# Standard-size digital servo for radio-controlled models

**Who it is for**
- Pilots of model helicopters and aircraft. They need a position servo that follows fast corrections on a swashplate and holds a control surface against the air.
- It sells under our hobby brand as a replacement for any standard servo, so it must fit trays, horns and receivers already in use.

**Performance**
- Supply: 4.8 V from the receiver's battery, 7.2 W at most
- Stall torque 0.65 N m; 0.22 N m held for long, which is a 2.2 kg pull on a 10 mm horn
- Speed 428°/s, unloaded
- Travel ±60° in normal use, at least ±85° when the user extends it
- Mass 60 g at most, with lead

**Must fit**
- Tray opening 41 x 21 mm; the servo may be tilted in
- Four screws on 49.2 x 10 mm, in rubber grommets that need 4.6 mm holes open to the ends
- At most 30 mm below the mounting face and 18 mm above it
- Horns with the 25-tooth, 5.9 mm spline and a 2.6 mm self-tapping screw
- Three-wire lead, 300 mm, with a J-type plug for 0.64 mm posts at 2.54 mm; neutral pulse 1,520 µs

**Use and care**
- Dust, splashed water and helicopter vibration; no immersion
- After a crash, the owner can replace the output gear with a small screwdriver

**Making**
- 30,000 a year
- Made under contract by a maker of small moulded and machined mechanisms
- Its finest gear hob is module 0.3, and its moulds hold seats to ±0.02 mm

The designer's answer:

## From the ratings to one gear ratio

1. **Loads.** Stall torque on a 10 mm horn is 0.65 / 0.010 = 65 N, sideways, 1 mm below the end of the spline. The held load is a third of that.

2. **Motor.** I choose a coreless motor 16 mm across and 18 mm long: 18,300 rpm, 3.9 mN m and 1.6 A at stall. Its copper cup weighs 1.8 g at a mean radius of 5.25 mm, about 50 g mm². A solid iron rotor of the same 11.4 mm diameter, only as long as the 9.4 mm magnet, has about 120 g mm², so it answers more than twice as slowly at equal torque.

3. **Ratio.** Through bridge and lead 1.5 A flows, which gives 3.65 mN m. At 92% efficiency a stage over four stages, torque needs at least 0.65 / (0.00365 x 0.92⁴) = 249:1. Speed allows at most 18,300 x 6 / 428 = 256:1. I take 253:1.

## Fitting 253:1 into a 20 mm wide case

4. **Four spur stages.** The gear room is 37.3 x 17.4 mm. With three stages and a last one of 10:26, the other two need 9.9:1 each. Even an 8-tooth pinion then needs a 79-tooth wheel, 23.7 mm across at module 0.3. It doesn't fit.

5. **Folded train.** Four stages in a row put 37.9 mm between the first and last axes, before any wheel's radius. So gears 1 and 3 share a centre pin, and gear 2 turns back above the motor. The axes lie 10.9 and 9 mm apart.

| Stage | Teeth | Module | Tooth force at stall | Materials |
|---|---|---|---|---|
| Motor to gear 1 | 8:51 | 0.3 | 3 N | brass, acetal |
| Gear 1 to gear 2 | 11:48 | 0.3 | 12 N | brass, PBT-GF30 |
| Gear 2 to gear 3 | 10:35 | 0.4 | 39 N | 42CrMo4, both |
| Gear 3 to output | 10:26 | 0.6 | 83 N | brass, 42CrMo4 |

6. **Gear 2 as a bell.** The motor pinion and gear 2 share a line, so a hood on the deck covers the pinion and carries gear 2's short pin. The wheel is a bell over this hood.

7. **Pins.** Both are hardened 100Cr6, 1.99 mm in reamed 2 mm bores. Gear 3's tooth forces, added without regard to direction, put 48 N on the centre pin's foot at stall, 6.6 mm below the last mesh: 48 x 6.6 / 0.77 mm³ = 410 MPa, too much for soft steel.

8. **Output gear.** Shaft and spline are one PA6-GF30 moulding, in which the horn's self-tapping screw can bite. Teeth of the same nylon, even if thickened at the brass pinion's expense, would carry an estimated 97 MPa at their roots at stall, against 105 when damp. So teeth and stop tab are a rim of tempered 42CrMo4, at about 120 MPa against a yield above 700. Five keys take the torque from rim to nylon: 650 / 5.7 / (5 x 0.6 x 2.3) = 17 MPa, against the damp nylon's 105. They fit only one way round, which keeps the tab true to the potentiometer. Round the lower bearing the rim's bore widens to 12.2 mm, clear of core and keys, so that it doesn't squeeze the bearing's seat. A groove in the nylon would do the same, but couldn't leave its mould. A gear wholly of steel would bring the servo to 59 g, and the horn's screw couldn't bite in it.

## Holding the output steady

9. **Two ball bearings, 9.4 mm apart.** The horn puts 65 x 15.35 / 9.4 = 106 N on the upper one and the teeth add 31 N: 137 N against 220 N static for a 6 x 10 x 2.5. The lower, 5 x 9 x 2.5, sees about 102 N against 170 N. Outer rings are pressed in; inner rings slide home with a nominal 0.01 mm of play, so that no press acts through the balls. The moulds' ±0.02 mm can still make this 0.01 mm of press, so both journals must become at least 0.01 mm smaller.

10. **Feedback on the output's own axis.** A potentiometer driven by a separate gear would add that gear's backlash to its reading. Mine hangs under the deck, and its 1.5 mm blade enters an acetal clip in the output gear. The clip's slot is 0.1 mm too narrow, so it has no play.

11. **Travel.** The controller stops at ±95° and the tab meets lugs at ±99°, so normal commands never drive it into them. The potentiometer's 220° covers this.

12. **Heat.** After 2 s of stall the controller drops to a third of the current: 0.5² x 3 Ω = 0.75 W in the winding.

## Case, seals and lead

13. **Three pieces, stacked.** A case split lengthwise would put every bearing and pin seat across a joint. Stacked, each seat is whole in one mould. The middle case has a 1.5 mm deck with gears above and electronics below. The top case holds the upper bearing and the mounting ears, so the larger bearing load goes straight to the tray. All three are PBT-GF30, which takes up little water and keeps its seats true.

14. **Four 2 x 28 screws** run from the cover through the middle case and 5.5 mm into the top case.

15. **Seals.** A 0.7 mm cord lies in each case joint, squeezed 26%. An O-ring on the shaft is squeezed only 12%, because it turns. One under each screw head is squeezed 20%.

16. **Board and lead.** The board lies against ribs, pressed there by foam. The motor is screwed to the deck and its terminals are soldered straight into the board. The flat lead leaves through a nitrile grommet trapped between middle case and cover.

## Making 30,000 a year

- **Case pieces, clip:** injection moulded. The case walls have draft, so the middle case grows from 39.8 x 19.9 to 40.24 x 20.34 mm at its foot. Its screw channels open toward the bay, so the core needs no long pins.
- **Moulded gears:** three pin gates each, in 0.12 mm recesses, so the torn gates stay below the face.
- **Metal gears:** turned and bored in one holding, then hobbed on the bore. The pinions of gears 1 and 2 keep their teeth on a turned-down end, which drives the wheel as a spline.
- **Gear 3:** the brass spigot is pressed into the steel wheel. This closes the bore, so it is reamed again.
- **Output rim:** its bore is turned wider at the foot and its keyways are broached before hobbing, and a collar above the teeth is milled away up to the stop tab.
- **Pins:** cut, hardened and ground. **Pin bush:** turned, knurled and reamed.
- **Seal washer:** stamped. **Label and foam pad:** die-cut. **Grommet:** rubber moulded. **Board:** etched, placed and reflowed.
- **Bought:** motor, potentiometer, bearings, screws, O-rings, connectors, and the lead with its plug.

## Assembly and service

1. Press the pinions into their wheels and onto the motor. Ream, wash and gauge gear 3.
2. Screw potentiometer and motor to the deck.
3. Outside the case, solder the lead to the board and plug in the potentiometer. Seat board and grommet, then solder the motor.
4. Slide gear 1 under the hood and press in both pins.
5. Add gear 2, the output gear with rim, clip and lower bearing, then gear 3. Grease them.
6. Fit bush, shaft seal, washer and upper bearing in the top case, and lower it over its seal.
7. Close the cover, drive the screws and apply the label.

For a stripped output gear, take off the horn, take out four screws, lift the top case and gear 3, and change the gear. The spare comes with its rim, clip and lower bearing already pressed in place, since the owner has no press. With gear 3 out, gear 2 lifts off its pin too.

## Check against the brief

- **Stall torque 0.65 N m:** 0.66 worked; to be tested, since efficiency is assumed.
- **Held torque 0.22 N m:** 0.221 worked at 0.5 A, with the same efficiency; to be tested, also for temperature.
- **428°/s:** 434 from motor speed alone; to be tested with seal and grease drag. More than 0.05 mN m of it at the motor misses the speed, and the seal must then run freer.
- **4.8 V, 7.2 W:** missed by 0.05 W. The motor takes 4.8 x 1.5 = 7.2 W and the board 10 mA more, so the controller must hold the motor to 1.49 A, which still gives 0.66 N m; to be tested.
- **Travel:** met, ±95° against ±85°.
- **Mass:** about 55 g with lead, from 51 g of drawn pieces and 4 g of wire; to be weighed.
- **Tray opening:** met by the seated body, 40.24 x 20.34 mm. Tilting it in is to be tested: with the lead's boot first it measures 40.7 mm at a thin edge, and in a tray 2 mm thick 41.0 mm, which leaves no margin. If it binds, the case's foot must be shortened.
- **Height:** met, 26.6 mm of 30 below the mounting face and 16.0 of 18 above.
- **Mounting holes, spline, plug:** met, with open 4.6 mm holes on 49.2 x 10 mm, 25 teeth on 5.9 mm, and sockets for 0.64 mm posts at 2.54 mm.
- **Horn screw:** met, by a 2.1 mm pilot hole for its 2.6 mm thread.
- **Lead:** met, 300 mm.
- **Neutral pulse:** 1,520 µs has yet to be set in the controller; to be tested.
- **Dust, splashes, vibration:** to be tested.
- **Output gear replaceable:** met.
- **30,000 a year:** to be tested in a pilot run. The finest hob suffices, as no module is under 0.3.

Two weak spots I don't accept:

- Gear 2's moulded wheel is the weakest in a crash, as there is no clutch. Its tooth roots are estimated at 90 MPa at stall against 130 for PBT-GF30; those of gear 3's brass pinion at 130 against about 300. A crash can strip gear 2. So can a hard blow in flight, and a helicopter that has lost its swashplate can hit someone. Before release the servo must be weighed and the crash strength of both gears tried. If gear 2 fails, it needs a stronger wheel, which the model doesn't have.
- The steel rim presses hard on the flanks of gear 3's brass pinion: about 700 MPa at stall and 400 at the held load. Brass with a yield of 300 begins to flow at about 540, so repeated stalls will wear it. Before release the pinion must become tempered 42CrMo4, though the model still has brass. Its life is still to be tested.

Weak spots I accept:
- The last mesh has 0.06 mm of backlash, 0.44° at the output. With the other play I estimate 0.9°, still to be measured.
- The steel pair isn't surface-hardened, and its flanks are highly loaded at stall: about 1,090 MPa, where a yield of 700 begins to flow at about 1,260. If they pit in a life test, they must be nitrided.
- Pin seats are only 1.3 and 1.7 mm deep, so the pins rely on the top case to hold their heads. Mould scatter can cancel or double their 0.02 mm press, so pins must be sorted to their seats.
- Screw holes lie close to the cover's corners, and the case seals are thin.

design.py (build123d, millimetres) builds the pieces and their assembly, and ends with product, the parts list, where each made piece names the folder of its shop programs. Its other words: bodies: what moves as one, the first standing still; joins: how the copies of a body hold; joints: a tree, each at 0 in the pose drawn; flexible: thin and springy; stops: copies that meet at the end of a range; couples: gears, screws, belts and cables; cables: drawn only; order: each copy with the way it comes from, and how far; show: about six seconds of the product at work; yearly: how many are made in a year; spec: the ratings, loads, sizes and flows of such a product; drives: what moves each axis; tools: tool points with their payload. Part 1 of 2:

FILE: design.py
"""Standard-size digital servo: three-piece case, coreless motor, four spur stages, two ball bearings."""
import math
from collections import namedtuple

from build123d import *


# ---- Case ----
case_l, case_w, corner_r = 40.2, 20.0, 1.6      # the top case, at the ears' underside
wall, seam_wall = 1.2, 1.25  # the top case's roof, and its sides where they press on the seal
mould_draft, top_draft = 0.6, 2.5
cover_z, deck_z = 2.6, 23.6                     # the two seams
seam_l, seam_w = 39.8, 19.9                     # its draft brings the middle case back to 40.2 at its foot
shoulder_z, roof_z = 36.0, 36.4
shoulder_back, shoulder_front = -17.5, 1.8      # the shoulder is level between these
back_chamfer_z, nose_z = 32.8, 31.9             # where the roof meets the two end walls
edge_r, small_edge_r, seam_chamfer = 0.6, 0.2, 0.2
plate_back, plate_front, plate_w, plate_r = -17.2, 0.3, 17.2, 0.8
groove_w, bump_r, groove_blend = 1.3, 1.9, 0.4
mark_at, mark_d, mark_depth = (18.2, 5.6), 2.0, 0.1     # the round moulding mark on the nose
platform_front, platform_slope, platform_lean, platform_depth, platform_edge_r = 14.1, 30, 6, 4.6, 0.3
label_x, label_l, label_w, label_recess, label_t = 7.8, 10.3, 15.6, 0.25, 0.2
label_gap, label_r = 0.2, 0.5
cone_d, cone_top_d, cone_z, land_d, land_z = 13.7, 10.6, 38.3, 10.0, 38.6
ear_l, ear_w, ear_z, ear_t, ear_r, ear_blend = 54.4, 17.4, 26.6, 2.4, 1.0, 0.6
mount_l, mount_w, mount_d, mount_slot = 49.2, 10.0, 4.6, 2.6    # standard servo mount, for rubber grommets
rib_w, rib_h, rib_l, rib_nose = 1.9, 1.0, 4.0, 1.0
cover_r, cover_draft = 0.9, 2
floor_t, deck_t, inside_r, room_blend, tray_corner = 1.3, 1.5, 0.4, 0.7, 5.2
bay_l, bay_w = 37.2, 17.3  # the electronics bay under the deck
well_depth, well_margin, well_corner = 0.4, 1.3, 3.2  # the deck is sunk inside its lips, for the gears' height
well_z = deck_z - well_depth
lip_w, lip_h, cover_lip_h, lip_play = 0.8, 0.6, 0.4, 0.05
lead_in, small_lead_in = 0.3, 0.2
press, slip = 0.04, 0.01  # interference of a press fit, and play of a close running or sliding fit

# ---- Case screws and seals ----
screw_x, screw_y, screw_d, screw_l = 17.2, 7.25, 2.0, 28
screw_shank_d, screw_thread_l, screw_head_d, screw_head_h = 1.7, 8, 3.6, 0.9
screw_seat_z, screw_hole_d, screw_pilot_d, post_r = 1.1, 2.15, 1.7, 1.85
seal_cord, seal_depth, seal_groove_w = 0.7, 0.52, 0.87  # case seals, squeezed 26%
seal_inset = 0.83  # from the case's outside to each case seal's centre line
shaft_cord, shaft_seal_gap, shaft_seal_room = 0.7, 0.61, 0.9  # squeezed 12% on the turning shaft
washer_t, washer_gap = 0.2, 0.1  # the washer that shuts its gland, clear of bearing and shaft
screw_cord, screw_seal_gap, screw_seal_room = 0.5, 0.4, 0.7  # squeezed 20% on each screw's plain shank
screw_places = [(sx * screw_x, sy * screw_y) for sx in (-1, 1) for sy in (-1, 1)]

# ---- Gear train, 253:1 in all; the tools hold its pin and bearing seats to 0.02 ----
# Module, teeth, pressure angle and centres; then, in modules, the pinion's profile shift, its addendum, and the thinning of pinion and wheel
Stage = namedtuple("Stage", "module pinion wheel angle centres shift addendum pinion_thinning wheel_thinning")
stage_1 = Stage(0.3, 8, 51, 20, 9, 0.5, 0.9, 0, 0.15)  # 3 N at stall, brass on acetal
stage_2 = Stage(0.3, 11, 48, 20, 9, 0.4, 1, 0, 0.1)  # 12 N, brass on glass-filled PBT
stage_3 = Stage(0.4, 10, 35, 25, 9, 0.2, 1, 0, 0.1)  # 39 N, steel on steel
stage_4 = Stage(0.6, 10, 26, 25, 10.9, 0.12, 0.9, 0, 0.1)  # 83 N, brass on steel

output_x = -9.5
centre_x = output_x + stage_4.centres
motor_x = centre_x + stage_1.centres            # gear 2 turns above the motor, on the same line
end_play, face_gap = 0.15, 0.3  # each shaft's float, and the room between gears that pass each other
gear_1_face, gear_2_face, gear_3_face, gear_top_z = 1.1, 1.9, 2.0, 34.1
gear_1_z = well_z + face_gap
gear_2_z = gear_1_z + gear_1_face + face_gap
gear_3_z = gear_2_z + gear_2_face + face_gap
gear_3_wheel_z, gear_boss_z = gear_top_z - gear_3_face, gear_top_z + end_play
hood_d, hood_room_z, hood_t, hood_boss_d, hood_boss_z, hood_window = 6.0, 26.2, 0.8, 3.8, 28.6, 0.8
bell_d, bell_room_d, bell_h, bell_hub_d = 8.8, 6.8, 5.2, 7.6
spigot_d, gear_1_stub_d, gear_2_stub_l = 4.4, 3.6, 2.6  # the turned-down ends by which the pinions are pressed into their wheels
gear_2_tip_press, gear_2_flank_press = 0.02, 0.01  # on its stub teeth; more would split the glass-filled hub along its weld lines
gear_2_h = hood_boss_z + gear_2_stub_l - gear_2_z
gear_1_pinion_h, gear_2_pinion_h, gear_3_pinion_h = gear_3_z - gear_1_z, gear_top_z - hood_boss_z, gear_top_z - gear_3_z
pinion_z, pinion_h, blank_chamfer = 23.3, 1.5, 0.1
gear_bore_d, pin_chamfer = 2.0, 0.15  # gears and bush are reamed H7, and the play is ground off the pins
pin_d, pin_press = gear_bore_d - slip, 0.02  # more would crack the moulded seats
bush_d, bush_l, bush_boss_d, thrust_boss_d = 3.2, 1.3, 5.2, 3.4
centre_pin_z, centre_pin_l = 22.2, 13.4
short_pin_z, short_pin_l, short_boss_d = 26.9, 8.5, 3.8
gear_1_gate_r, gear_2_gate_r, output_gate_r = 4.5, 3.0, 5.65  # each moulded gear has three pin gates in a ring
gate_recess = 0.12  # the gates tear off below the face
ceiling_z = shoulder_z - wall

# ---- Output ----
spline_teeth, spline_d, spline_root_d = 25, 5.9, 5.4
spline_z, tip_z, tip_d = 39.4, 42.6, 5.1
horn_pilot_d, horn_mouth_d, horn_mouth_h = 2.1, 2.8, 1.0    # for the 2.6 mm self-tapping horn screw
horn_pilot_h = 8
dot_d, dot_r = 0.5, 1.95                        # the index mark on the spline's end
output_z, skirt_d = 26.4, 13.4
output_hub_d, output_rim_d, coring_depth = 8.4, 10.8, 1.5  # the steel rim's bore is output_rim_d
rim_key_r = 0.6  # half-round keys between the rim and its nylon core
output_top_z = gear_3_wheel_z - face_gap
upper_bearing, upper_bearing_z = (6, 10, 2.5), 34.4  # MR106, 220 N static, carries 135 N at stall
lower_bearing, lower_bearing_z = (5, 9, 2.5), 25.0  # MR95, 170 N static, carries 100 N
shoulder_step = 0.6  # what a shoulder adds to a bearing's bore or takes from its outside
travel, overrun = 95, 4  # the controller's limit each way from neutral, and from there on to a stop
tab_r1, tab_h, tab_angle, lug_r, lug_t = 7.1, 2.2, 30, 5.6, 2.2  # the stops bear the stall torque
insert_l, insert_h, insert_z, cheek_t, cheek_room_d = 7.4, 1.9, 27.7, 0.7, 6.2
cheek_grip = 0.1  # the insert's slot is this much narrower than the potentiometer's blade

# ---- Motor, potentiometer, board and lead ----
bay_z = well_z - deck_t                         # the deck's underside
motor_d, motor_l, motor_pilot_d, motor_pilot_h, motor_shaft_d = 16, 18, 4.0, 1.0, 1.0
motor_knurl_d = 1.07  # it bites in the pinion's drilled bore up to H11
motor_screw_y, motor_screw_hole_d, motor_flange_t, motor_can_t, motor_cap_t = 5.5, 1.8, 3.0, 2.0, 1.5
magnet_d, magnet_l, sleeve_d, air_gap, winding_t = 9.0, 9.4, 4.0, 0.3, 0.9
terminal_y, terminal_w, terminal_t, terminal_l, terminal_hole_d = 5.5, 1.0, 0.3, 1.4, 1.2
cradle_h, cradle_t, cradle_angle, cradle_play = 14, 1.2, 48, 0.15
pot_w, pot_h, pot_bush_d, pot_bush_h, pot_shaft_d, pot_blade_t = 10, 4.5, 4.0, 1.2, 3.0, 1.5
pot_screw_y, pot_ear_t, pot_boss_d, pot_pilot_d, pot_lug_pitch = 6.9, 0.8, 3.4, 1.4, 2.5
pot_gap = 0.2  # under the deck, so that the screws draw the ears onto their bosses
pot_z = bay_z - pot_gap - pot_h
insert_w = pot_blade_t - cheek_grip + 2 * cheek_t
motor_screw_size, pot_screw_size = (1.6, 4, 3.2, 1.3), (1.7, 4.5, 3.2, 1.4)  # thread, length, head and its height
board_l, board_w, board_t, board_z, board_play = 36.7, 15.6, 0.8, 2.75, 0.1
board_top_z = board_z + board_t
board_cut, router_r = 1.0, 0.5  # the cable end is cut back for the grommet
ledge_xs, ledge_t, ledge_reach = (-13.7, -1.5), 1.2, 1.8
pad_x, pad_l, pad_w, pad_r, pad_t = -8, 6, 12, 1, 2.0  # foam that presses the board onto its ledges
lead_pads = [(-15.4, y) for y in (1.9, 0.0, -1.9)]  # ground, supply, signal
lead_pad_l, lead_pad_w, lead_hole_d = 2.6, 1.4, 0.6  # the wires lie flat on them; a plated hole anchors each pad
socket_at, socket_l, socket_w, socket_h, socket_pitch = (-3.9, -4.0), 4.25, 5.0, 2.9, 1.0  # JST SH, 3 poles; the middle of its mouth
pot_plug_l, pot_plug_w, pot_plug_h, pot_plug_nose, pot_plug_nose_h = 5.0, 4.0, 2.8, 3.0, 2.1
wire_d = 1.3
pot_wire_d, pot_fold_x = 0.6, -15
lead_z = board_top_z + wire_d / 2
grommet_w, grommet_h, grommet_l, grommet_tip_w, grommet_tip_h = 7.6, 3.2, 6.4, 6.0, 2.8
notch_w, notch_top, grommet_flange_t, grommet_web = 6.0, 5.35, 1.0, 0.8
grommet_squeeze = 0.35  # its neck is this much wider and higher than the notch, and grips the lead
plug_l, plug_w, plug_t, plug_pitch = 14.0, 7.9, 2.6, 2.54   # J-type servo plug
plug_at, plug_angle = (-38.3, -7.0), 36

ON_BASE = (Align.CENTER, Align.CENTER, Align.MIN)
UNDER = (Align.CENTER, Align.CENTER, Align.MAX)


def tan(degrees):
    return math.tan(math.radians(degrees))


def polar(r, degrees):
    return (r * math.cos(math.radians(degrees)), r * math.sin(math.radians(degrees)))


def level(z):
    return Plane.XY.offset(z)


def turned(profile, x=0.0, y=0.0, rounds=()):
    """A body of revolution about an upright axis, from its (radius, z) outline; rounds numbers the corners that are filleted."""
    with BuildPart(mode=Mode.PRIVATE) as part:
        with BuildSketch(Plane.XZ) as section:
            Polygon(*profile, align=None)
            if rounds:
                fillet([section.vertices().sort_by_distance(profile[k])[0] for k in rounds], inside_r)
        revolve(axis=Axis.Z)
    return part.part.moved(Location((x, y, 0)))


def seat(d, mouth_z, floor_z, x=0.0, y=0.0, lead=lead_in):
    """A bore with a lead-in at its mouth."""
    inward = math.copysign(lead, floor_z - mouth_z)
    return turned([(0, mouth_z), (d / 2 + lead * tan(30), mouth_z), (d / 2, mouth_z + inward), (d / 2, floor_z), (0, floor_z)], x, y)


def sector(r0, r1, start, end, x=0.0):
    """Part of a ring about (x, 0), between two angles."""
    with BuildSketch(mode=Mode.PRIVATE) as sketch:
        with BuildLine():
            outer = CenterArc((x, 0), r1, start, end - start)
            inner = CenterArc((x, 0), r0, start, end - start)
            Line(inner @ 0, outer @ 0)
            Line(inner @ 1, outer @ 1)
        make_face()
    return sketch.sketch


def gear_outline(module, teeth, shift, pressure_angle, thinning, addendum=1.0, dedendum=1.25, phase=0.0):
    """Involute teeth with fully rounded roots, the first of them at the angle phase."""
    pitch_r = module * teeth / 2
    base_r = pitch_r * math.cos(math.radians(pressure_angle))
    tip_r, root_r = pitch_r + module * (addendum + shift), pitch_r - module * (dedendum - shift)

    def involute(r):
        a = math.acos(min(base_r / r, 1))
        return math.degrees(math.tan(a) - a)

    def half_tooth(r):
        return math.degrees((math.pi / 2 + 2 * shift * tan(pressure_angle) - thinning) / teeth) + involute(pitch_r) - involute(r)

    # The flanks start where one arc through the root touches both
    start_r = max(base_r, root_r)
    for _ in range(8):
        half_gap = math.radians(180 / teeth - half_tooth(start_r))
        slope = half_gap + math.acos(base_r / start_r)
        start_r = max(base_r, (root_r + start_r * math.sin(half_gap) * (1 - math.sin(slope)) / math.cos(slope)) / math.cos(half_gap))
    spans = [(0, 0.15, 0.4), (0.4, 0.7, 1)] if teeth < 20 else [(0, 0.5, 1)]    # a pinion's flank takes two arcs
    edges = []
    for k in range(teeth):
        a, step = phase + k * 360 / teeth, 360 / teeth
        for side in (-1, 1):
            for span in spans:
                radii = [start_r + (tip_r - start_r) * f for f in span]
                edges.append(Edge.make_three_point_arc(*(polar(r, a + side * half_tooth(r)) for r in radii)))
        edges.append(Edge.make_three_point_arc(*(polar(tip_r, a + side * half_tooth(tip_r)) for side in (-1, 0, 1))))
        edges.append(Edge.make_three_point_arc(polar(start_r, a + half_tooth(start_r)), polar(root_r, a + step / 2), polar(start_r, a + step - half_tooth(start_r))))
    outline = Face(Wire(edges))
    return outline if outline.normal_at().Z > 0 else -outline


def wheel_shift(stage):
    """The wheel's profile shift, which brings the pair to its centre distance."""
    teeth, angle = stage.pinion + stage.wheel, math.radians(stage.angle)
    working = math.acos(stage.module * teeth / 2 * math.cos(angle) / stage.centres)
    return (math.tan(working) - working - math.tan(angle) + angle) * teeth / (2 * math.tan(angle)) - stage.shift


def pinion_d(stage):
    return stage.module * (stage.pinion + 2 * stage.addendum + 2 * stage.shift)


def wheel_d(stage):
    return stage.module * (stage.wheel + 2 + 2 * wheel_shift(stage))


def pinion_of(stage, thinning=0.0, phase=0.0):
    return gear_outline(stage.module, stage.pinion, stage.shift, stage.angle, stage.pinion_thinning + thinning, addendum=stage.addendum, phase=phase)


def wheel_of(stage):
    return gear_outline(stage.module, stage.wheel, wheel_shift(stage), stage.angle, stage.wheel_thinning, dedendum=stage.addendum + 0.25)


def half_pitch(stage):
    return 180 / stage.pinion


def gear_blank(d, h, spigot=None):
    """The chamfered blank of a hobbed gear; spigot is the diameter and length of a turned-down end at z = 0."""
    r, c = d / 2 + 0.01, blank_chamfer
    start = [(0, 0), (r - c, 0), (r, c)]
    if spigot:
        end_r, end_l = spigot[0] / 2, spigot[1]
        start = [(0, 0), (end_r - c, 0), (end_r, c), (end_r, end_l), (r - c, end_l), (r, end_l + c)]
    return turned([*start, (r, h - c), (r - c, h), (0, h)])


def stub_socket(stage, stub_d, mouth_z, floor_z, tip_press=press, flank_press=press):
    """The splined hole in a moulded wheel that grips the stub teeth of the next stage's pinion."""
    root_r = stage.module * (stage.pinion / 2 + stage.shift - 1.25)
    with BuildPart(mode=Mode.PRIVATE) as part:
        with BuildSketch(level(floor_z)):
            add(pinion_of(stage, flank_press / stage.module, half_pitch(stage)))
            Circle((stub_d - tip_press) / 2, mode=Mode.INTERSECT)
            Circle(root_r + 0.12)
        extrude(amount=mouth_z - floor_z)
        with Locations((0, 0, mouth_z)):
            Cone(root_r, stub_d / 2 + 0.05, lead_in, align=UNDER)
    return part.part


def gate_recesses(r, z, d):
    with BuildPart(mode=Mode.PRIVATE) as part:
        with Locations((0, 0, z)):
            with PolarLocations(r, 3):
                Cylinder(d / 2, 2 * gate_recess)
    return part.part


def between_posts(length, width, r, blend):
    """A room in plan, with a screw post of radius r filling each corner."""
    with BuildSketch(mode=Mode.PRIVATE) as sketch:
        Rectangle(length, width)
        with Locations(*[(x + math.copysign(r, x), y + math.copysign(r, y)) for x, y in screw_places]):
            RectangleRounded(4 * r, 4 * r, r, mode=Mode.SUBTRACT)
        fillet([v for v in sketch.vertices() if abs(v.X) > length / 2 - 0.01 or abs(v.Y) > width / 2 - 0.01], blend)
    return sketch.sketch


def drafted_room(length, width, r, mouth_z, floor_z, floor_r=0.0):
    """A room between the posts, of this size at its mouth and narrowing toward its floor."""
    with BuildPart(mode=Mode.PRIVATE) as part:
        for z, lean in ((mouth_z, 0), (floor_z, abs(floor_z - mouth_z) * tan(mould_draft))):
            with BuildSketch(level(z)):
                add(between_posts(length - 2 * lean, width - 2 * lean, r + lean, room_blend - lean))
        loft(ruled=True)
        if floor_r:
            fillet(part.edges().group_by(Axis.Z)[-1], floor_r)
    return part.part


def locating_lip(length, width, r):
    """The four straight lips that enter a room of this size, clear of its corner posts."""
    with BuildSketch(mode=Mode.PRIVATE) as sketch:
        with GridLocations(0, width - 2 * lip_play - lip_w, 1, 2):
            Rectangle(2 * (screw_x - r - 0.6), lip_w)
        with GridLocations(length - 2 * lip_play - lip_w, 0, 2, 1):
            Rectangle(lip_w, 2 * (screw_y - r - 0.6))
    return sketch.sketch


def seam_outline(z):
    """The middle case's outline at height z."""
    grow = (deck_z - z) * tan(mould_draft)
    with BuildSketch(mode=Mode.PRIVATE) as sketch:
        RectangleRounded(seam_l + 2 * grow, seam_w + 2 * grow, corner_r + grow)
    return sketch.sketch


def seal_line(z, outward=0.0):
    """A case seal's centre line, which passes outside the screws, or a line beside it."""
    r = seam_w / 2 + (deck_z - z) * tan(mould_draft) - seal_inset + outward - screw_y
    with BuildSketch(mode=Mode.PRIVATE) as sketch:
        RectangleRounded(2 * (screw_x + r), 2 * (screw_y + r), r)
    return sketch.sketch


def seal_groove(z):
    with BuildSketch(mode=Mode.PRIVATE) as sketch:
        add(seal_line(z, seal_groove_w / 2))
        add(seal_line(z, -seal_groove_w / 2), mode=Mode.SUBTRACT)
    return sketch.sketch


def under_roof(inset):
    """All that lies under the roof line: chamfered back, level shoulder, falling nose."""
    with BuildPart(mode=Mode.PRIVATE) as part:
        with BuildSketch(Plane.XZ):
            Polygon((-case_l / 2 - 3, 0), (case_l / 2 + 3, 0),
                    (case_l / 2 + 3, nose_z - 3 * (shoulder_z - nose_z) / (case_l / 2 - shoulder_front)),
                    (shoulder_front, shoulder_z), (shoulder_back, shoulder_z),
                    (-case_l / 2 - 3, back_chamfer_z - 3 * (shoulder_z - back_chamfer_z) / (case_l / 2 + shoulder_back)), align=None)
            if inset:
                offset(amount=-inset, kind=Kind.INTERSECTION)
        extrude(amount=case_w, both=True)
    return part.part


def platform(back, front, width, top_z, depth, lean):
    """The block under the label: leaning sides and a sloping outer end."""
    with BuildPart(mode=Mode.PRIVATE) as part:
        for drop in (depth, 0):
            x0, x1 = back - drop * tan(2), front + drop * tan(platform_slope)
            with BuildSketch(level(top_z - drop)):
                with Locations(((x0 + x1) / 2, 0)):
                    RectangleRounded(x1 - x0, width + 2 * drop * tan(lean), plate_r)
        loft(ruled=True)
    return part.part


gear_room_l, gear_room_w, top_post_r = seam_l - 2 * seam_wall, seam_w - 2 * seam_wall, 2.0
tip_gap = 0.25  # round the wheels
gear_1_room_r, output_room_r = wheel_d(stage_1) / 2 + tip_gap, wheel_d(stage_4) / 2 + tip_gap
foot = (deck_z - cover_z) * tan(mould_draft)    # what the middle case's draft adds at each side
bay_foot = (bay_z - cover_z) * tan(mould_draft)
washer_d, washer_z = upper_bearing[1] - shoulder_step, upper_bearing_z + upper_bearing[2] + washer_gap
washer_hole_d = upper_bearing[0] + 2 * washer_gap
gland_d, gland_z = upper_bearing[0] + 2 * shaft_seal_gap, washer_z + washer_t
shaft_seal_z = gland_z + (shaft_seal_room + small_lead_in) / 2


def ear_root(side):
    """The blend between an ear and the end wall above it."""
    top_z, reach = ear_z + ear_t, 2 * ear_blend
    x = case_l / 2 - ear_t * tan(top_draft)
    corners = [(x, top_z), (x - reach * tan(top_draft), top_z + reach), (x - reach, top_z + reach), (x - reach, ear_z), (x + reach, ear_z), (x + reach, top_z)]
    with BuildPart(mode=Mode.PRIVATE) as part:
        with BuildSketch(Plane.XZ.rotated((0, 0, 90 - 90 * side))) as section:
            Polygon(*corners, align=None)
            fillet(section.vertices().sort_by_distance(corners[0])[0], ear_blend)
        extrude(amount=ear_w / 2 - 2 * small_edge_r, both=True)
    return part.part


def make_top_case():
    with BuildPart() as room:
        add(drafted_room(gear_room_l, gear_room_w, top_post_r, deck_z, shoulder_z))
        add(under_roof(wall) + platform(-2, platform_front - 0.6, plate_w - 2, ceiling_z, 5, 3), mode=Mode.INTERSECT)

    # Label platform, with the half-round over the centre pin
    with BuildPart() as label_block:
        add(platform(plate_front + groove_w, platform_front, plate_w, roof_z, platform_depth, platform_lean))
        with Locations((centre_x, 0, roof_z)):
            Cone(bump_r + platform_depth * tan(2), bump_r, platform_depth, align=UNDER)
        fillet([e for e in label_block.edges() if e.bounding_box().size.Z > 1 and abs(abs(e.center().Y) - bump_r) < 0.3 and e.center().X > centre_x], groove_blend)
        fillet(label_block.faces().sort_by(Axis.Z)[-1].edges(), platform_edge_r)

    # Plate round the output
    with BuildPart() as plate:
        with BuildSketch(level(shoulder_z - 0.2)) as plan:
            with Locations(((plate_back + plate_front) / 2, 0)):
                RectangleRounded(plate_front - plate_back, plate_w, plate_r)
            with Locations((centre_x, 0)):
                Circle(bump_r + groove_w, mode=Mode.SUBTRACT)
            fillet([v for v in plan.vertices() if v.X > plate_front - 0.01 and abs(v.Y) < bump_r + groove_w], groove_blend)
        extrude(amount=roof_z - shoulder_z + 0.2, taper=5)
        fillet(plate.faces().sort_by(Axis.Z)[-1].edges(), small_edge_r)

    with BuildPart() as ears:
        with BuildSketch(level(ear_z)):
            RectangleRounded(ear_l, ear_w, ear_r)
            with GridLocations(mount_l, mount_w, 2, 2):
                Circle(mount_d / 2, mode=Mode.SUBTRACT)
            with GridLocations(ear_l, mount_w, 2, 2):
                Rectangle(mount_d, mount_slot, mode=Mode.SUBTRACT)
        extrude(amount=ear_t)
        fillet(ears.edges().group_by(Axis.Z)[-1], small_edge_r)

    with BuildPart() as part:
        # Shell, drafted both ways from the ears' underside
        with BuildSketch(level(ear_z)):
            RectangleRounded(case_l, case_w, corner_r)
        extrude(amount=shoulder_z - ear_z, taper=top_draft)
        add(under_roof(0), mode=Mode.INTERSECT)
        roof = [f for f in part.faces() if f.normal_at().Z > 0.3]
        roof_edges = [e for f in roof for e in f.edges()]
        fillet([e for e in roof_edges if roof_edges.count(e) == 1], edge_r)
        with BuildSketch(level(deck_z)):
            RectangleRounded(seam_l, seam_w, corner_r - (case_w - seam_w) / 2)
        with BuildSketch(level(ear_z)):
            RectangleRounded(case_l, case_w, corner_r)
        loft(ruled=True)
        chamfer(part.edges().group_by(Axis.Z)[0], seam_chamfer)

        # Roof: both plates, the moulding mark, the label's recess, cone and land
        add(label_block.part)
        add(plate.part)
        with BuildSketch(level(shoulder_z)):
            with Locations(mark_at):
                Circle(mark_d / 2)
        mark = extrude(amount=nose_z - shoulder_z, mode=Mode.PRIVATE)
        add(mark - under_roof(mark_depth), mode=Mode.SUBTRACT)
        with Locations((label_x, 0, roof_z)):
            Box(label_l, label_w, label_recess, align=UNDER, mode=Mode.SUBTRACT)
        add(turned([(0, roof_z), (cone_d / 2, roof_z), (cone_top_d / 2, cone_z), (land_d / 2, cone_z), (land_d / 2, land_z), (0, land_z)], output_x))

        # Ears and their ribs
        add(ears.part)
        add([ear_root(side) for side in (-1, 1)])
        with BuildSketch(Plane.XZ):
            with Locations((0, ear_z + ear_t)):
                Trapezoid(case_l + 2 * (rib_l + rib_nose), rib_h, math.degrees(math.atan(rib_h / rib_nose)), align=(Align.CENTER, Align.MIN))
        extrude(amount=rib_w / 2, both=True)

        # Gear room, with the screw posts eased round the output gear; stop lugs and pin bosses
        add(room.part, mode=Mode.SUBTRACT)
        with BuildSketch(level(output_top_z + face_gap)):
            add(sector(output_rim_d / 2, output_room_r, 120, 240, output_x))
        extrude(amount=deck_z - output_top_z - face_gap, taper=-mould_draft, mode=Mode.SUBTRACT)
        lug_face = 180 - travel - overrun - tab_angle / 2
        with BuildSketch(level(output_top_z + face_gap)):
            for side, align in ((1, Align.MAX), (-1, Align.MIN)):
                with Locations(Location((output_x, 0), side * lug_face) * Location((lug_r, 0))):
                    Rectangle(case_w / 2, lug_t, align=(Align.MIN, align))
            Rectangle(case_l, gear_room_w, mode=Mode.INTERSECT)
        extrude(amount=ceiling_z - output_top_z - face_gap + 0.2)
        with Locations((centre_x, 0, gear_boss_z)):
            Cylinder(bush_boss_d / 2, ceiling_z - gear_boss_z + 0.2, align=ON_BASE)
        with Locations((motor_x, 0, gear_boss_z)):
            Cylinder(short_boss_d / 2, ceiling_z - gear_boss_z + 0.2, align=ON_BASE)
        add(seat(bush_d, gear_boss_z, gear_boss_z + bush_l, centre_x), mode=Mode.SUBTRACT)
        add(seat(pin_d + 0.2, gear_boss_z, centre_pin_z + centre_pin_l + end_play, centre_x), mode=Mode.SUBTRACT)
        add(seat(gear_bore_d, gear_boss_z, short_pin_z + short_pin_l + end_play, motor_x, lead=small_lead_in), mode=Mode.SUBTRACT)

        # Seats of the bearing and the washer and the seal's gland, each with a lead-in, and the shaft's bore
        bore, outside, width = upper_bearing
        seat_z = upper_bearing_z + width
        add(seat(outside - press, ceiling_z, seat_z, output_x), mode=Mode.SUBTRACT)
        add(seat(washer_d - press, seat_z, gland_z, output_x, lead=washer_gap), mode=Mode.SUBTRACT)
        add(seat(gland_d, gland_z, gland_z + shaft_seal_room, output_x), mode=Mode.SUBTRACT)
        with Locations((output_x, 0, seat_z)):
            Cylinder(washer_hole_d / 2, land_z - seat_z, align=ON_BASE, mode=Mode.SUBTRACT)

        # Pilot holes of the case screws, cored on to one wall under the roof
        for x, y in screw_places:
            end_z = back_chamfer_z if x < 0 else nose_z - wall
            add(turned([(0, deck_z), (screw_d / 2 + 0.05, deck_z), (screw_pilot_d / 2, deck_z + 0.6), (screw_pilot_d / 2 - 0.08, end_z), (0, end_z)], x, y), mode=Mode.SUBTRACT)
    return part.part


def middle_case_outside():
    with BuildPart(mode=Mode.PRIVATE) as part:
        with BuildSketch(level(cover_z)):
            add(seam_outline(cover_z))
        extrude(amount=deck_z - cover_z, taper=mould_draft)
        chamfer(part.edges().group_by(Axis.Z)[0], seam_chamfer)
    return part.part


def board_ledges():
    """Four ribs that the board lies against. They run on beside its edges to the rim, where they key the cover."""
    with BuildPart(mode=Mode.PRIVATE) as part:
        with BuildSketch(level(bay_z).rotated((180, 0, 0))):
            with Locations(*[(x, side * (bay_w / 2 - ledge_reach / 2 + lead_in)) for x in ledge_xs for side in (-1, 1)]):
                Rectangle(ledge_t, ledge_reach + 2 * lead_in)
        extrude(amount=bay_z - cover_z, taper=mould_draft)
        with BuildSketch(Plane.YZ):
            with Locations((0, cover_z)):
                Trapezoid(board_w + 2 * (board_play + small_lead_in), board_top_z - cover_z,
                          math.degrees(math.atan((board_top_z - cover_z) / small_lead_in)), align=(Align.CENTER, Align.MIN))
        extrude(amount=case_l / 2, both=True, mode=Mode.SUBTRACT)
    return part.part


def make_middle_case():
    with BuildPart() as part:
        add(middle_case_outside())
        add(drafted_room(bay_l + 2 * bay_foot, bay_w + 2 * bay_foot, post_r - bay_foot, cover_z, bay_z, floor_r=inside_r), mode=Mode.SUBTRACT)

        # In the bay: motor cradle, board ledges and potentiometer bosses
        cradle_r = motor_d / 2 + cradle_play
        end_x, end_y = polar(cradle_r + cradle_t / 2, 180 - cradle_angle)
        with BuildSketch(level(bay_z).rotated((180, 0, 0))):
            with Locations((motor_x, 0)):
                Circle(cradle_r + cradle_t)
            with Locations((motor_x + end_x, 0)):
                Rectangle(motor_d, case_w, align=(Align.MIN, Align.CENTER), mode=Mode.SUBTRACT)
                Rectangle(cradle_t, bay_w + 1)
            with Locations((motor_x, 0)):
                Circle(cradle_r, mode=Mode.SUBTRACT)
        extrude(amount=cradle_h, taper=mould_draft)
        add(board_ledges())
        with BuildSketch(level(bay_z).rotated((180, 0, 0))):
            with Locations((output_x, pot_screw_y + pot_boss_d / 4), (output_x, -pot_screw_y - pot_boss_d / 4)):
                SlotCenterToCenter(pot_boss_d / 2, pot_boss_d, rotation=90)
            Rectangle(bay_l, bay_w + 1, mode=Mode.INTERSECT)
        extrude(amount=bay_z - pot_z - pot_ear_t, taper=mould_draft)
        for y in (-pot_screw_y, pot_screw_y):
            add(seat(pot_pilot_d, pot_z + pot_ear_t, pot_z + pot_screw_size[1] + 0.6, output_x, y), mode=Mode.SUBTRACT)

        # On the deck: well, lip, seal groove, bearing post and the centre pin's seat
        with BuildSketch(level(deck_z)) as well:
            Rectangle(gear_room_l - 2 * well_margin, gear_room_w - 2 * well_margin)
            chamfer(well.vertices(), well_corner)
            with Locations((centre_x, 0)):
                Circle(gear_1_room_r)
        extrude(amount=-well_depth, mode=Mode.SUBTRACT)
        with BuildSketch(level(deck_z)):
            add(locating_lip(gear_room_l, gear_room_w, top_post_r))
            with Locations((centre_x, 0)):
                Rectangle(wheel_d(stage_1) / 2, case_w, mode=Mode.SUBTRACT)
        extrude(amount=lip_h, taper=8)
        with BuildSketch(level(deck_z)):
            add(seal_groove(deck_z))
        extrude(amount=-seal_depth, mode=Mode.SUBTRACT)
        bore, outside, width = lower_bearing
        post_z, journal_r, step_r = lower_bearing_z + width - 0.1, (bore - slip) / 2, (bore + shoulder_step) / 2
        add(turned([(0, well_z), (step_r, well_z), (step_r, lower_bearing_z), (journal_r, lower_bearing_z),
                    (journal_r, post_z - lead_in), (journal_r - 0.2, post_z), (0, post_z)], output_x))
        with Locations((centre_x, 0, well_z)):
            Cylinder(gear_1_room_r, lower_bearing_z - well_z, align=ON_BASE, mode=Mode.SUBTRACT)
        add(seat(pot_bush_d + 0.05, bay_z, bay_z + pot_bush_h + 0.1, output_x), mode=Mode.SUBTRACT)
        with Locations((output_x, 0, bay_z)):
            Cone(pot_shaft_d / 2 + 0.22, pot_shaft_d / 2 + 0.15, post_z - bay_z, align=ON_BASE, mode=Mode.SUBTRACT)
        with Locations((centre_x, 0, well_z)):
            Cylinder(thrust_boss_d / 2, gear_1_z - well_z, align=ON_BASE)
        add(seat(pin_d - pin_press, gear_1_z, centre_pin_z, centre_x, lead=small_lead_in), mode=Mode.SUBTRACT)

        # Hood over the motor pinion, open toward gear 1; it carries the short pin
        with BuildSketch(level(well_z)):
            with Locations((motor_x, 0)):
                Circle(hood_d / 2)
            with Locations((motor_x - hood_window, 0)):
                Rectangle(hood_d, hood_d + 1, align=(Align.MAX, Align.CENTER), mode=Mode.SUBTRACT)
        extrude(amount=hood_room_z + hood_t - well_z, taper=1)
        with Locations((motor_x, 0, hood_room_z)):
            Cylinder(hood_boss_d / 2, hood_boss_z - hood_room_z, align=ON_BASE)
        add(motor_bore(), mode=Mode.SUBTRACT)
        add(seat(pin_d - pin_press, hood_boss_z, short_pin_z, motor_x, lead=small_lead_in), mode=Mode.SUBTRACT)

        # Screw holes and the grommet's notch
        with Locations((motor_x, motor_screw_y, bay_z), (motor_x, -motor_screw_y, bay_z)):
            Cylinder(motor_screw_hole_d / 2, deck_t, align=ON_BASE, mode=Mode.SUBTRACT)
        for x, y in screw_places:
            add(screw_channel(x, y), mode=Mode.SUBTRACT)
        with Locations(*[(x, y, bay_z) for x, y in screw_places]):
            Cylinder(screw_hole_d / 2 - 0.02, deck_z - bay_z, align=ON_BASE, mode=Mode.SUBTRACT)
        with BuildSketch(Plane.YZ.offset(-case_l / 2)):
            with Locations((0, cover_z)):
                Trapezoid(notch_w, notch_top - cover_z, 89, align=(Align.CENTER, Align.MIN))
        extrude(amount=1.5, both=True, mode=Mode.SUBTRACT)
    return part.part


def motor_bore():
    """The seat of the motor's pilot, and above it the room of its pinion."""
    r = motor_pilot_d / 2 + 0.02
    return turned([(0, bay_z), (r + 0.2, bay_z), (r, bay_z + lead_in), (r, well_z), (r - 0.1, hood_room_z), (0, hood_room_z)], motor_x)


def screw_channel(x, y):
    """A case screw's way up a corner post: open toward the bay, so that the core needs no long pin."""
    inward = math.degrees(math.atan2(-math.copysign(1, y), -math.copysign(1, x)))
    with BuildPart(mode=Mode.PRIVATE) as part:
        for z, width in ((cover_z, screw_hole_d + 2 * bay_foot), (bay_z, screw_hole_d)):
            with BuildSketch(level(z)):
                with Locations(Location((x, y), inward) * Location((post_r / 2, 0))):
                    SlotCenterToCenter(post_r, width)
        loft(ruled=True)
    return part.part


def make_bottom_cover():
    room_l, room_w = bay_l + 2 * bay_foot, bay_w + 2 * bay_foot
    with BuildPart() as part:
        with BuildSketch(level(cover_z).rotated((180, 0, 0))):
            add(seam_outline(cover_z))
        extrude(amount=cover_z, taper=cover_draft)
        fillet(part.edges().group_by(Axis.Z)[0], cover_r)

        # Tray, seal groove, and two lips that are notched for the board's ledges, so that it fits one way round
        rim = lip_play + lip_w
        with BuildPart(mode=Mode.SUBTRACT) as tray:
            with BuildSketch(level(floor_t)) as plan:
                Rectangle(room_l - 2 * rim, room_w - 2 * rim)
                chamfer(plan.vertices(), tray_corner)
                fillet(plan.vertices(), 1)
            extrude(amount=cover_z - floor_t)
            fillet(tray.edges().group_by(Axis.Z)[0], inside_r)
        with BuildSketch(level(cover_z)):
            add(between_posts(room_l - 2 * lip_play, room_w - 2 * lip_play, post_r - bay_foot + lip_play, room_blend - lip_play))
            Rectangle(case_l, room_w - 2 * rim, mode=Mode.SUBTRACT)
            with Locations(*[(x, 0) for x in ledge_xs]):
                Rectangle(ledge_t + 2 * small_lead_in, case_w, mode=Mode.SUBTRACT)
        extrude(amount=cover_lip_h)
        with BuildSketch(level(cover_z)):
            add(seal_groove(cover_z))
        extrude(amount=-seal_depth, mode=Mode.SUBTRACT)

        # Counterbores with a pocket for each screw's seal
        with Locations(*screw_places):
            Cylinder(screw_head_d / 2 + 0.08, screw_seat_z, align=ON_BASE, mode=Mode.SUBTRACT)
            Cylinder(screw_hole_d / 2, cover_z, align=ON_BASE, mode=Mode.SUBTRACT)
            add(seat(screw_shank_d + 2 * screw_seal_gap, screw_seat_z, screw_seat_z + screw_seal_room, lead=small_lead_in), mode=Mode.SUBTRACT)
    return part.part


def make_label():
    with BuildPart() as part:
        with BuildSketch():
            RectangleRounded(label_l - 2 * label_gap, label_w - 2 * label_gap, label_r)
        extrude(amount=label_t)
    return part.part


def make_board_pad():
    """Drawn at its free thickness; the cover presses a quarter of it away."""
    with BuildPart() as part:
        with BuildSketch():
            RectangleRounded(pad_l, pad_w, pad_r)
        extrude(amount=pad_t)
    return part.part


def make_motor_pinion():
    with BuildPart() as part:
        extrude(pinion_of(stage_1), pinion_h)
        add(gear_blank(pinion_d(stage_1), pinion_h), mode=Mode.INTERSECT)
        add(seat(motor_shaft_d, 0, pinion_h, lead=small_lead_in), mode=Mode.SUBTRACT)
    return part.part


def make_gear_1():
    """The wheel; its splined hole takes the stub teeth of its pinion."""
    with BuildPart() as part:
        extrude(wheel_of(stage_1), gear_1_face)
        add(stub_socket(stage_2, gear_1_stub_d, gear_1_face, 0), mode=Mode.SUBTRACT)
        add(gate_recesses(gear_1_gate_r, 0, 1.6), mode=Mode.SUBTRACT)
    return part.part


def stub_pinion(stage, height, stub):
    """The teeth run on through the turned-down end, and drive the wheel as a spline."""
    with BuildPart() as part:
        extrude(pinion_of(stage), height)
        add(gear_blank(pinion_d(stage), height, stub), mode=Mode.INTERSECT)
        add(seat(gear_bore_d, 0, height, lead=small_lead_in), mode=Mode.SUBTRACT)
    return part.part


def make_gear_1_pinion():
    return stub_pinion(stage_2, gear_1_pinion_h, (gear_1_stub_d, gear_1_face))


def make_gear_2_wheel():
    """A bell over the deck's hood. The pinion passes right through its hub, and is the gear's bearing and thrust face."""
    room_h, lean = hood_boss_z + end_play - gear_2_z, bell_h * tan(1)
    with BuildPart() as part:
        extrude(wheel_of(stage_2), gear_2_face)
        add(turned([(0, 0), (bell_d / 2, 0), (bell_d / 2 - lean, bell_h), (bell_hub_d / 2 + 0.03, bell_h + 0.5), (bell_hub_d / 2, gear_2_h), (0, gear_2_h)], rounds=(2, 3)))
        add(turned([(0, 0), (bell_room_d / 2, 0), (bell_room_d / 2 - lean, room_h), (0, room_h)], rounds=(2,)), mode=Mode.SUBTRACT)
        add(stub_socket(stage_3, spigot_d, gear_2_h, room_h, gear_2_tip_press, gear_2_flank_press), mode=Mode.SUBTRACT)
        add(gate_recesses(gear_2_gate_r, gear_2_h, 1.1), mode=Mode.SUBTRACT)
    return part.part


def make_gear_2_pinion():
    return stub_pinion(stage_3, gear_2_pinion_h, (spigot_d, gear_2_stub_l))


def make_gear_3_wheel():
    with BuildPart() as part:
        extrude(wheel_of(stage_3), gear_3_face)
        add(gear_blank(wheel_d(stage_3), gear_3_face), mode=Mode.INTERSECT)
        add(seat(spigot_d, 0, gear_3_face), mode=Mode.SUBTRACT)
    return part.part


def make_gear_3_pinion():
    """Its knurled spigot is pressed into the wheel up to the teeth. That closes the bore, which is sized last, with the wheel on."""
    with BuildPart() as part:
        extrude(pinion_of(stage_4), gear_3_pinion_h)
        add(gear_blank(pinion_d(stage_4), gear_3_pinion_h, (spigot_d + press, gear_3_face)), mode=Mode.INTERSECT)
        add(seat(gear_bore_d, 0, gear_3_pinion_h, lead=small_lead_in), mode=Mode.SUBTRACT)
    return part.part


def rim_bore(d=output_rim_d):
    """The bore of the output's steel rim, with five keyways, so that it fits one way round; at another d, the core that enters it."""
    with BuildSketch(mode=Mode.PRIVATE) as sketch:
        Circle(d / 2)
        with Locations(*[polar(output_rim_d / 2, 30 + 60 * k) for k in range(5)]):
            Circle(rim_key_r + (d - output_rim_d) / 2)
    return sketch.sketch


def make_output_rim():
    """The output's teeth and stop tab. The tab lies inside the tooth roots, so the hob passes over it."""
    face = output_top_z - output_z
    with BuildPart() as part:
        extrude(wheel_of(stage_4), face)
        add(gear_blank(wheel_d(stage_4), face), mode=Mode.INTERSECT)
        with BuildSketch(level(face)):
            add(sector(output_rim_d / 2, tab_r1, 180 - tab_angle / 2, 180 + tab_angle / 2))
        extrude(amount=tab_h)
        with BuildSketch():
            add(rim_bore())
        extrude(amount=face, mode=Mode.SUBTRACT)
        # Wider at its foot, clear of core and keys, so that it doesn't squeeze the lower bearing's seat
        Cylinder(output_rim_d / 2 + rim_key_r + 0.1, insert_z - output_z, align=ON_BASE, mode=Mode.SUBTRACT)
    return part.part


def make_output_gear():
    """Its sizes are those of the nylon once it has been conditioned to room air."""
    bore, outside, width = lower_bearing
    shaft_r, step_r = (upper_bearing[0] - slip) / 2, (upper_bearing[0] + shoulder_step) / 2
    step_z, coring_z = upper_bearing_z - end_play, output_top_z - coring_depth
    with BuildPart() as part:
        # Keyed core for the steel rim: one size up to its lead-in, so that it leaves the mould
        for d, end_z in ((output_rim_d - 0.2, coring_z), (output_rim_d + press, coring_z - lead_in)):
            with BuildSketch(level(output_z)):
                add(rim_bore(d))
            extrude(amount=end_z - output_z)

        # Skirt, shoulder and shaft, which slides into the upper bearing and tapers above the seal
        add(turned([(0, lower_bearing_z), (skirt_d / 2, lower_bearing_z), (skirt_d / 2 + 0.05, output_z), (0, output_z)]))
        add(turned([(0, output_z), (output_hub_d / 2 + 1, output_z), (output_hub_d / 2 + 1, coring_z), (output_hub_d / 2 + 0.1, coring_z),
                    (output_hub_d / 2, output_top_z), (step_r + 0.05, output_top_z), (step_r, step_z),
                    (shaft_r, step_z), (shaft_r, gland_z + shaft_seal_room), (spline_d / 2 + 0.01, spline_z), (0, spline_z)], rounds=(3, 5)))

        # Spline, with a chamfered end, the horn screw's hole and the index mark
        step = 360 / spline_teeth
        with BuildPart(mode=Mode.PRIVATE) as spline:
            for z in (spline_z, tip_z):
                with BuildSketch(level(z)):
                    Polygon(*[polar(d / 2 - (z - spline_z) * tan(1), (k + f) * step) for k in range(spline_teeth)
                              for d, f in ((spline_d, -0.12), (spline_d, 0.12), (spline_root_d, 0.42), (spline_root_d, 0.58))], align=None)
            loft(ruled=True)
            add(turned([(0, spline_z), (shaft_r, spline_z), (shaft_r, tip_z - (shaft_r - tip_d / 2)), (tip_d / 2, tip_z), (0, tip_z)]), mode=Mode.INTERSECT)
        add(spline.part)
        add(turned([(0, tip_z), (horn_mouth_d / 2, tip_z), (horn_mouth_d / 2 - 0.03, tip_z - horn_mouth_h), (horn_pilot_d / 2 + 0.04, tip_z - horn_mouth_h - 0.3),
                    (horn_pilot_d / 2 - 0.04, tip_z - horn_pilot_h), (0, tip_z - horn_pilot_h)]), mode=Mode.SUBTRACT)
        with Locations((0, -dot_r, tip_z)):
            Cone(dot_d / 4, dot_d / 2, 0.2, align=UNDER, mode=Mode.SUBTRACT)

        # Underside: gates, bearing seat, relief over its inner ring, the insert's keyway with room for its cheeks, coring
        add(gate_recesses(output_gate_r, lower_bearing_z, 1.6), mode=Mode.SUBTRACT)
        add(seat(outside - press, lower_bearing_z, lower_bearing_z + width), mode=Mode.SUBTRACT)
        with Locations((0, 0, lower_bearing_z)):
            Cylinder((outside - shoulder_step) / 2, insert_z - lower_bearing_z, align=ON_BASE, mode=Mode.SUBTRACT)
        with BuildSketch(level(insert_z)):
            RectangleRounded(insert_l - press, insert_w - press, cheek_t)
            Circle(cheek_room_d / 2)
        extrude(amount=insert_h, mode=Mode.SUBTRACT)
        with Locations((0, 0, insert_z + insert_h)):
            Cone(pot_shaft_d / 2 + 0.1, pot_shaft_d / 2, tip_z - horn_pilot_h - wall - insert_z - insert_h, align=ON_BASE, mode=Mode.SUBTRACT)
    return part.part


def make_drive_insert():
    """Held by its ends; its two cheeks spring onto the potentiometer's blade with about 10 N each, so the feedback has no play."""
    with BuildPart() as part:
        with BuildSketch():
            RectangleRounded(insert_l, insert_w, cheek_t)
        extrude(amount=insert_h)
        chamfer(part.edges().group_by(Axis.Z)[-1], lead_in)
        with BuildSketch():
            RectangleRounded(insert_l - 2 * cheek_t, insert_w - 2 * cheek_t, inside_r)
        extrude(amount=insert_h, mode=Mode.SUBTRACT)
        chamfer(part.faces().sort_by(Axis.Z)[0].inner_wires()[0].edges(), lead_in)
    return part.part


def make_seal_washer():
    """The lower flank of the shaft seal's gland, and the upper bearing's shield."""
    with BuildPart() as part:
        with BuildSketch():
            Circle(washer_d / 2)
            Circle(washer_hole_d / 2, mode=Mode.SUBTRACT)
        extrude(amount=washer_t)
    return part.part


def gear_pin(length):
    with BuildPart() as part:
        Cylinder(pin_d / 2, length, align=ON_BASE)
        chamfer(part.edges().filter_by(GeomType.CIRCLE), pin_chamfer)
    return part.part


def make_centre_pin():
    return gear_pin(centre_pin_l)


def make_short_pin():
    return gear_pin(short_pin_l)


def make_pin_bush():
    """Knurled outside; it steadies the centre pin's head, and is gear 3's upper thrust face."""
    with BuildPart() as part:
        Cylinder((bush_d + press) / 2, bush_l, align=ON_BASE)
        chamfer(part.edges().filter_by(GeomType.CIRCLE), pin_chamfer)
        add(seat(gear_bore_d, bush_l, 0, lead=small_lead_in), mode=Mode.SUBTRACT)
    return part.part


def ribbon_section():
    """The three joined wires of the lead."""
    with BuildSketch(mode=Mode.PRIVATE) as sketch:
        Rectangle(2 * wire_d, grommet_web)
        with GridLocations(wire_d, 0, 3, 1):
            Circle(wire_d / 2)
    return sketch.sketch


def make_cable_grommet():
    """Its origin is the middle of the lead at the case's outer wall; the boot points to -x."""
    wall_t = (seam_l - bay_l) / 2 + 0.05
    with BuildPart() as part:
        with BuildSketch(Plane.YZ):
            RectangleRounded(grommet_w, grommet_h, 0.8)
        with BuildSketch(Plane.YZ.offset(-grommet_l)):
            RectangleRounded(grommet_tip_w, grommet_tip_h, 0.8)
        loft()
        # Neck at its free size, and inner flange
        with BuildSketch(Plane.YZ):
            with Locations((0, cover_z - lead_z)):
                Rectangle(notch_w + grommet_squeeze, notch_top - cover_z + grommet_squeeze, align=(Align.CENTER, Align.MIN))
        extrude(amount=wall_t)
        with BuildSketch(Plane.YZ.offset(wall_t)):
            RectangleRounded(grommet_w, grommet_h, 0.8)
        extrude(amount=grommet_flange_t)
        with BuildSketch(Plane.YZ):
            add(ribbon_section())
        extrude(amount=grommet_l, both=True, mode=Mode.SUBTRACT)
    return part.part


def board_outline():
    with BuildSketch(mode=Mode.PRIVATE) as sketch:
        add(between_posts(board_l, board_w, post_r + board_play, router_r))
        with Locations((-board_l / 2, 0)):
            Rectangle(2 * board_cut, board_w, mode=Mode.SUBTRACT)
    return sketch.sketch


def make_board():
    with BuildPart() as part:
        with BuildSketch():
            add(board_outline())
            with Locations(*lead_pads):
                Circle(lead_hole_d / 2, mode=Mode.SUBTRACT)
            with Locations((motor_x, terminal_y), (motor_x, -terminal_y)):
                Circle(terminal_hole_d / 2, mode=Mode.SUBTRACT)
        extrude(amount=board_t)
    return part.part


# ---- Bought parts. The motor's origin is the middle of its mounting face. ----
magnet_top = -motor_flange_t - 0.6
rotor_disc_z = magnet_top - magnet_l - 0.6
cap_z = motor_cap_t - motor_l


def make_motor_can():
    r, bore_r = motor_d / 2, motor_shaft_d / 2 + 0.02
    with BuildPart() as part:
        add(turned([(bore_r, motor_pilot_h), (motor_pilot_d / 2, motor_pilot_h), (motor_pilot_d / 2, 0), (r - 0.4, 0), (r, -0.4), (r, cap_z),
                    (r - motor_can_t, cap_z), (r - motor_can_t, -motor_flange_t), (sleeve_d / 2, -motor_flange_t),
                    (sleeve_d / 2, magnet_top - magnet_l), (bore_r, magnet_top - magnet_l)]))
        with Locations((0, motor_screw_y), (0, -motor_screw_y)):
            Cylinder(motor_screw_size[0] / 2, motor_flange_t, align=UNDER, mode=Mode.SUBTRACT)
    return part.part

def make_motor_magnet():
    with BuildPart() as part:
        with BuildSketch(level(magnet_top)):
            Circle(magnet_d / 2)
            Circle(sleeve_d / 2, mode=Mode.SUBTRACT)
        extrude(amount=-magnet_l)
    return part.part


def make_motor_brush_cap():
    with BuildPart() as part:
        add(turned([(0, -motor_l), (motor_d / 2, -motor_l), (motor_d / 2, cap_z), (motor_d / 2 - motor_can_t, cap_z),
                    (motor_d / 2 - motor_can_t, cap_z + 1), (2, cap_z + 1), (2, cap_z - 0.5), (0, cap_z - 0.5)]))
        with Locations((0, terminal_y, -motor_l), (0, -terminal_y, -motor_l)):
            Box(terminal_w, terminal_t, motor_cap_t, align=ON_BASE, mode=Mode.SUBTRACT)
    return part.part


def make_motor_terminal():
    with BuildPart() as part:
        with Locations((0, 0, cap_z)):
            Box(terminal_w, terminal_t, motor_cap_t + terminal_l, align=UNDER)
    return part.part


def make_motor_rotor():
    """The ironless copper cup on its disc, with the commutator."""
    r, bore_r = magnet_d / 2 + air_gap, motor_shaft_d / 2
    with BuildPart() as part:
        add(turned([(bore_r, rotor_disc_z), (r, rotor_disc_z), (r, magnet_top), (r + winding_t, magnet_top), (r + winding_t, rotor_disc_z - 1),
                    (1.2, rotor_disc_z - 1), (1.2, cap_z - 0.2), (bore_r, cap_z - 0.2)]))
    return part.part


def make_motor_shaft():
    with BuildPart() as part:
        with Locations((0, 0, cap_z - 0.45)):
            Cylinder(motor_shaft_d / 2, pinion_z + pinion_h - bay_z - cap_z + 0.45, align=ON_BASE)
        # The end is knurled for the pinion
        with Locations((0, 0, pinion_z - bay_z)):
            Cylinder(motor_knurl_d / 2, pinion_h, align=ON_BASE)
        chamfer(part.edges().group_by(Axis.Z)[-1], 0.15)
    return part.part


pot_lugs = [(pot_w / 2 - 1, k * pot_lug_pitch) for k in (-1, 0, 1)]
pot_lug_l = 2.0


def make_pot_body():
    with BuildPart() as part:
        with BuildSketch():
            RectangleRounded(pot_w, pot_w, 1)
        extrude(amount=pot_h)
        with BuildSketch():
            SlotCenterToCenter(2 * pot_screw_y, 3.2, rotation=90)
            with GridLocations(0, 2 * pot_screw_y, 1, 2):
                Circle(0.95, mode=Mode.SUBTRACT)
        extrude(amount=pot_ear_t)
        Cylinder(pot_bush_d / 2, pot_h + pot_bush_h, align=ON_BASE)
        with Locations(*pot_lugs):
            Box(0.3, 1, pot_lug_l, align=UNDER)
        with Locations((0, 0, 1)):
            Cylinder(pot_shaft_d / 2 + 0.02, pot_h + pot_bush_h, align=ON_BASE, mode=Mode.SUBTRACT)
            Cylinder(pot_w / 2 - 0.9, 1.6, align=ON_BASE, mode=Mode.SUBTRACT)
    return part.part


def make_pot_shaft():
    top = insert_z + insert_h - pot_z
    with BuildPart() as part:
        with Locations((0, 0, 1.05)):
            Cylinder(pot_shaft_d / 2, top - 1.05, align=ON_BASE)
            Cylinder(pot_w / 2 - 1.2, 1.5, align=ON_BASE)
        with Locations((0, 0, top)):
            with GridLocations(0, pot_blade_t + 1, 1, 2):
                Box(pot_shaft_d, 1, insert_h + 0.3, align=UNDER, mode=Mode.SUBTRACT)
        chamfer(part.edges().group_by(Axis.Z)[-1].filter_by(GeomType.LINE), small_lead_in)
    return part.part


def pot_plug_nose_shape(width):
    """What enters the socket, with the slot that keys it."""
    with BuildPart(mode=Mode.PRIVATE) as part:
        with Locations((0, 0, socket_h / 2)):
            Box(pot_plug_nose, width, pot_plug_nose_h, align=(Align.MAX, Align.CENTER, Align.CENTER))
        with Locations((0, socket_pitch / 2, (socket_h - pot_plug_nose_h) / 2)):
            Box(pot_plug_nose, 0.4, 0.4, align=(Align.MAX, Align.CENTER, Align.MIN), mode=Mode.SUBTRACT)
    return part.part


def make_pot_socket():
    """It opens toward +x; its origin, and the plug's, is on the board under the middle of its mouth."""
    with BuildPart() as part:
        Box(socket_l, socket_w, socket_h, align=(Align.MAX, Align.CENTER, Align.MIN))
        add(pot_plug_nose_shape(pot_plug_w - press), mode=Mode.SUBTRACT)
        with Locations(*[(-socket_l, k * socket_pitch) for k in (-1, 0, 1)]):
            Box(0.7, 0.2, 0.2, align=(Align.MAX, Align.CENTER, Align.MIN))
    return part.part


def make_pot_plug():
    with BuildPart() as part:
        add(pot_plug_nose_shape(pot_plug_w))
        with Locations((0, 0, socket_h)):
            Box(pot_plug_l - pot_plug_nose, pot_plug_w, pot_plug_h, align=(Align.MIN, Align.CENTER, Align.MAX))
        with Locations(*[(0, k * socket_pitch, socket_h / 2) for k in (-1, 0, 1)]):
            Box(pot_plug_l, pot_wire_d + 0.1, pot_wire_d + 0.1, align=(Align.MIN, Align.CENTER, Align.CENTER), mode=Mode.SUBTRACT)
    return part.part


def bearing_rings(bore, outside, width):
    """The inner ring with its balls, and the outer ring."""
    track_r, ball_r, ring_t = (bore + outside) / 4, (outside - bore) * 0.15, (outside - bore) * 0.15
    with BuildPart() as inner:
        with BuildSketch():
            Circle(bore / 2 + ring_t)
            Circle(bore / 2, mode=Mode.SUBTRACT)
        extrude(amount=width)
        with Locations((0, 0, width / 2)):
            with PolarLocations(track_r, 9):
                Sphere(ball_r)
    with BuildPart() as outer:
        with BuildSketch(Plane.XZ):
            with Locations((outside / 2 - ring_t / 2, width / 2)):
                Rectangle(ring_t, width)
            with Locations((track_r, width / 2)):
                Circle(ball_r + 0.02, mode=Mode.SUBTRACT)
        revolve(axis=Axis.Z)
    return inner.part, outer.part


def make_upper_bearing_inner():
    return bearing_rings(*upper_bearing)[0]


def make_upper_bearing_outer():
    return bearing_rings(*upper_bearing)[1]


def make_lower_bearing_inner():
    return bearing_rings(*lower_bearing)[0]


def make_lower_bearing_outer():
    return bearing_rings(*lower_bearing)[1]


def pan_head_screw(d, length, head_d, head_h, shank_d=None, thread_l=None):
    """Cross-recessed; the origin is under the head and the shank points to -z."""
    with BuildPart() as part:
        Cylinder(head_d / 2, head_h, align=ON_BASE)
        fillet(part.edges().group_by(Axis.Z)[-1], head_h * 0.45)
        Cylinder((shank_d or d) / 2, length, align=UNDER)
        with Locations((0, 0, -length)):
            Cylinder(d / 2, thread_l or length, align=ON_BASE)
        chamfer(part.edges().group_by(Axis.Z)[0], d / 8)
        for turn in (0, 90):
            with BuildSketch(Plane.XZ.rotated((0, 0, turn))):
                Polygon((-head_d * 0.3, head_h), (-0.3, head_h * 0.2), (0.3, head_h * 0.2), (head_d * 0.3, head_h), align=None)
            extrude(amount=0.22, both=True, mode=Mode.SUBTRACT)
    return part.part


def make_case_screw():
    return pan_head_screw(screw_d, screw_l, screw_head_d, screw_head_h, screw_shank_d, screw_thread_l)


def make_motor_screw():
    return pan_head_screw(*motor_screw_size)


def make_pot_screw():
    return pan_head_screw(*pot_screw_size)


def case_seal(z):
    """An O-ring as it lies in the groove of the seam at height z."""
    path = seal_line(z).wire()
    with BuildPart() as part:
        with BuildSketch(Plane.YZ):
            with Locations((path.bounding_box().max.Y, 0)):
                Circle(seal_cord / 2)
        sweep(path=path)
    return part.part


def make_deck_seal():
    return case_seal(deck_z)


def make_cover_seal():
    return case_seal(cover_z)


def o_ring(bore, cord):
    with BuildPart() as part:
        Torus((bore + cord) / 2, cord / 2)
    return part.part


def make_shaft_seal():
    return o_ring(upper_bearing[0], shaft_cord)


def make_screw_seal():
    return o_ring(screw_shank_d, screw_cord)


def make_plug_housing():
    """The wires enter at x = 0; the key runs along the signal wire's side."""
    with BuildPart() as part:
        Box(plug_l, plug_w, plug_t, align=(Align.MIN, Align.CENTER, Align.MIN))
        chamfer(part.edges().filter_by(Axis.X).group_by(Axis.Z)[0], 0.4)
        with Locations((plug_l, plug_w / 2, plug_t)):
            Box(plug_l / 2, 1.0, 0.7, align=(Align.MAX, Align.MIN, Align.MAX))
        with Locations(*[(0, k * plug_pitch, plug_t / 2) for k in (-1, 0, 1)]):
            Box(plug_l - 1, 1.7, 1.7, align=(Align.MIN, Align.CENTER, Align.CENTER), mode=Mode.SUBTRACT)
            Box(plug_l, 0.9, 0.9, align=(Align.MIN, Align.CENTER, Align.CENTER), mode=Mode.SUBTRACT)
            with Locations((8.6, 0, 0)):
                Box(2.2, 1.7, plug_t, align=ON_BASE, mode=Mode.SUBTRACT)
            with Locations((6.5, 0.7, 0), (6.5, -0.7, 0)):
                Box(2.4, 0.3, plug_t, align=ON_BASE, mode=Mode.SUBTRACT)
    return part.part
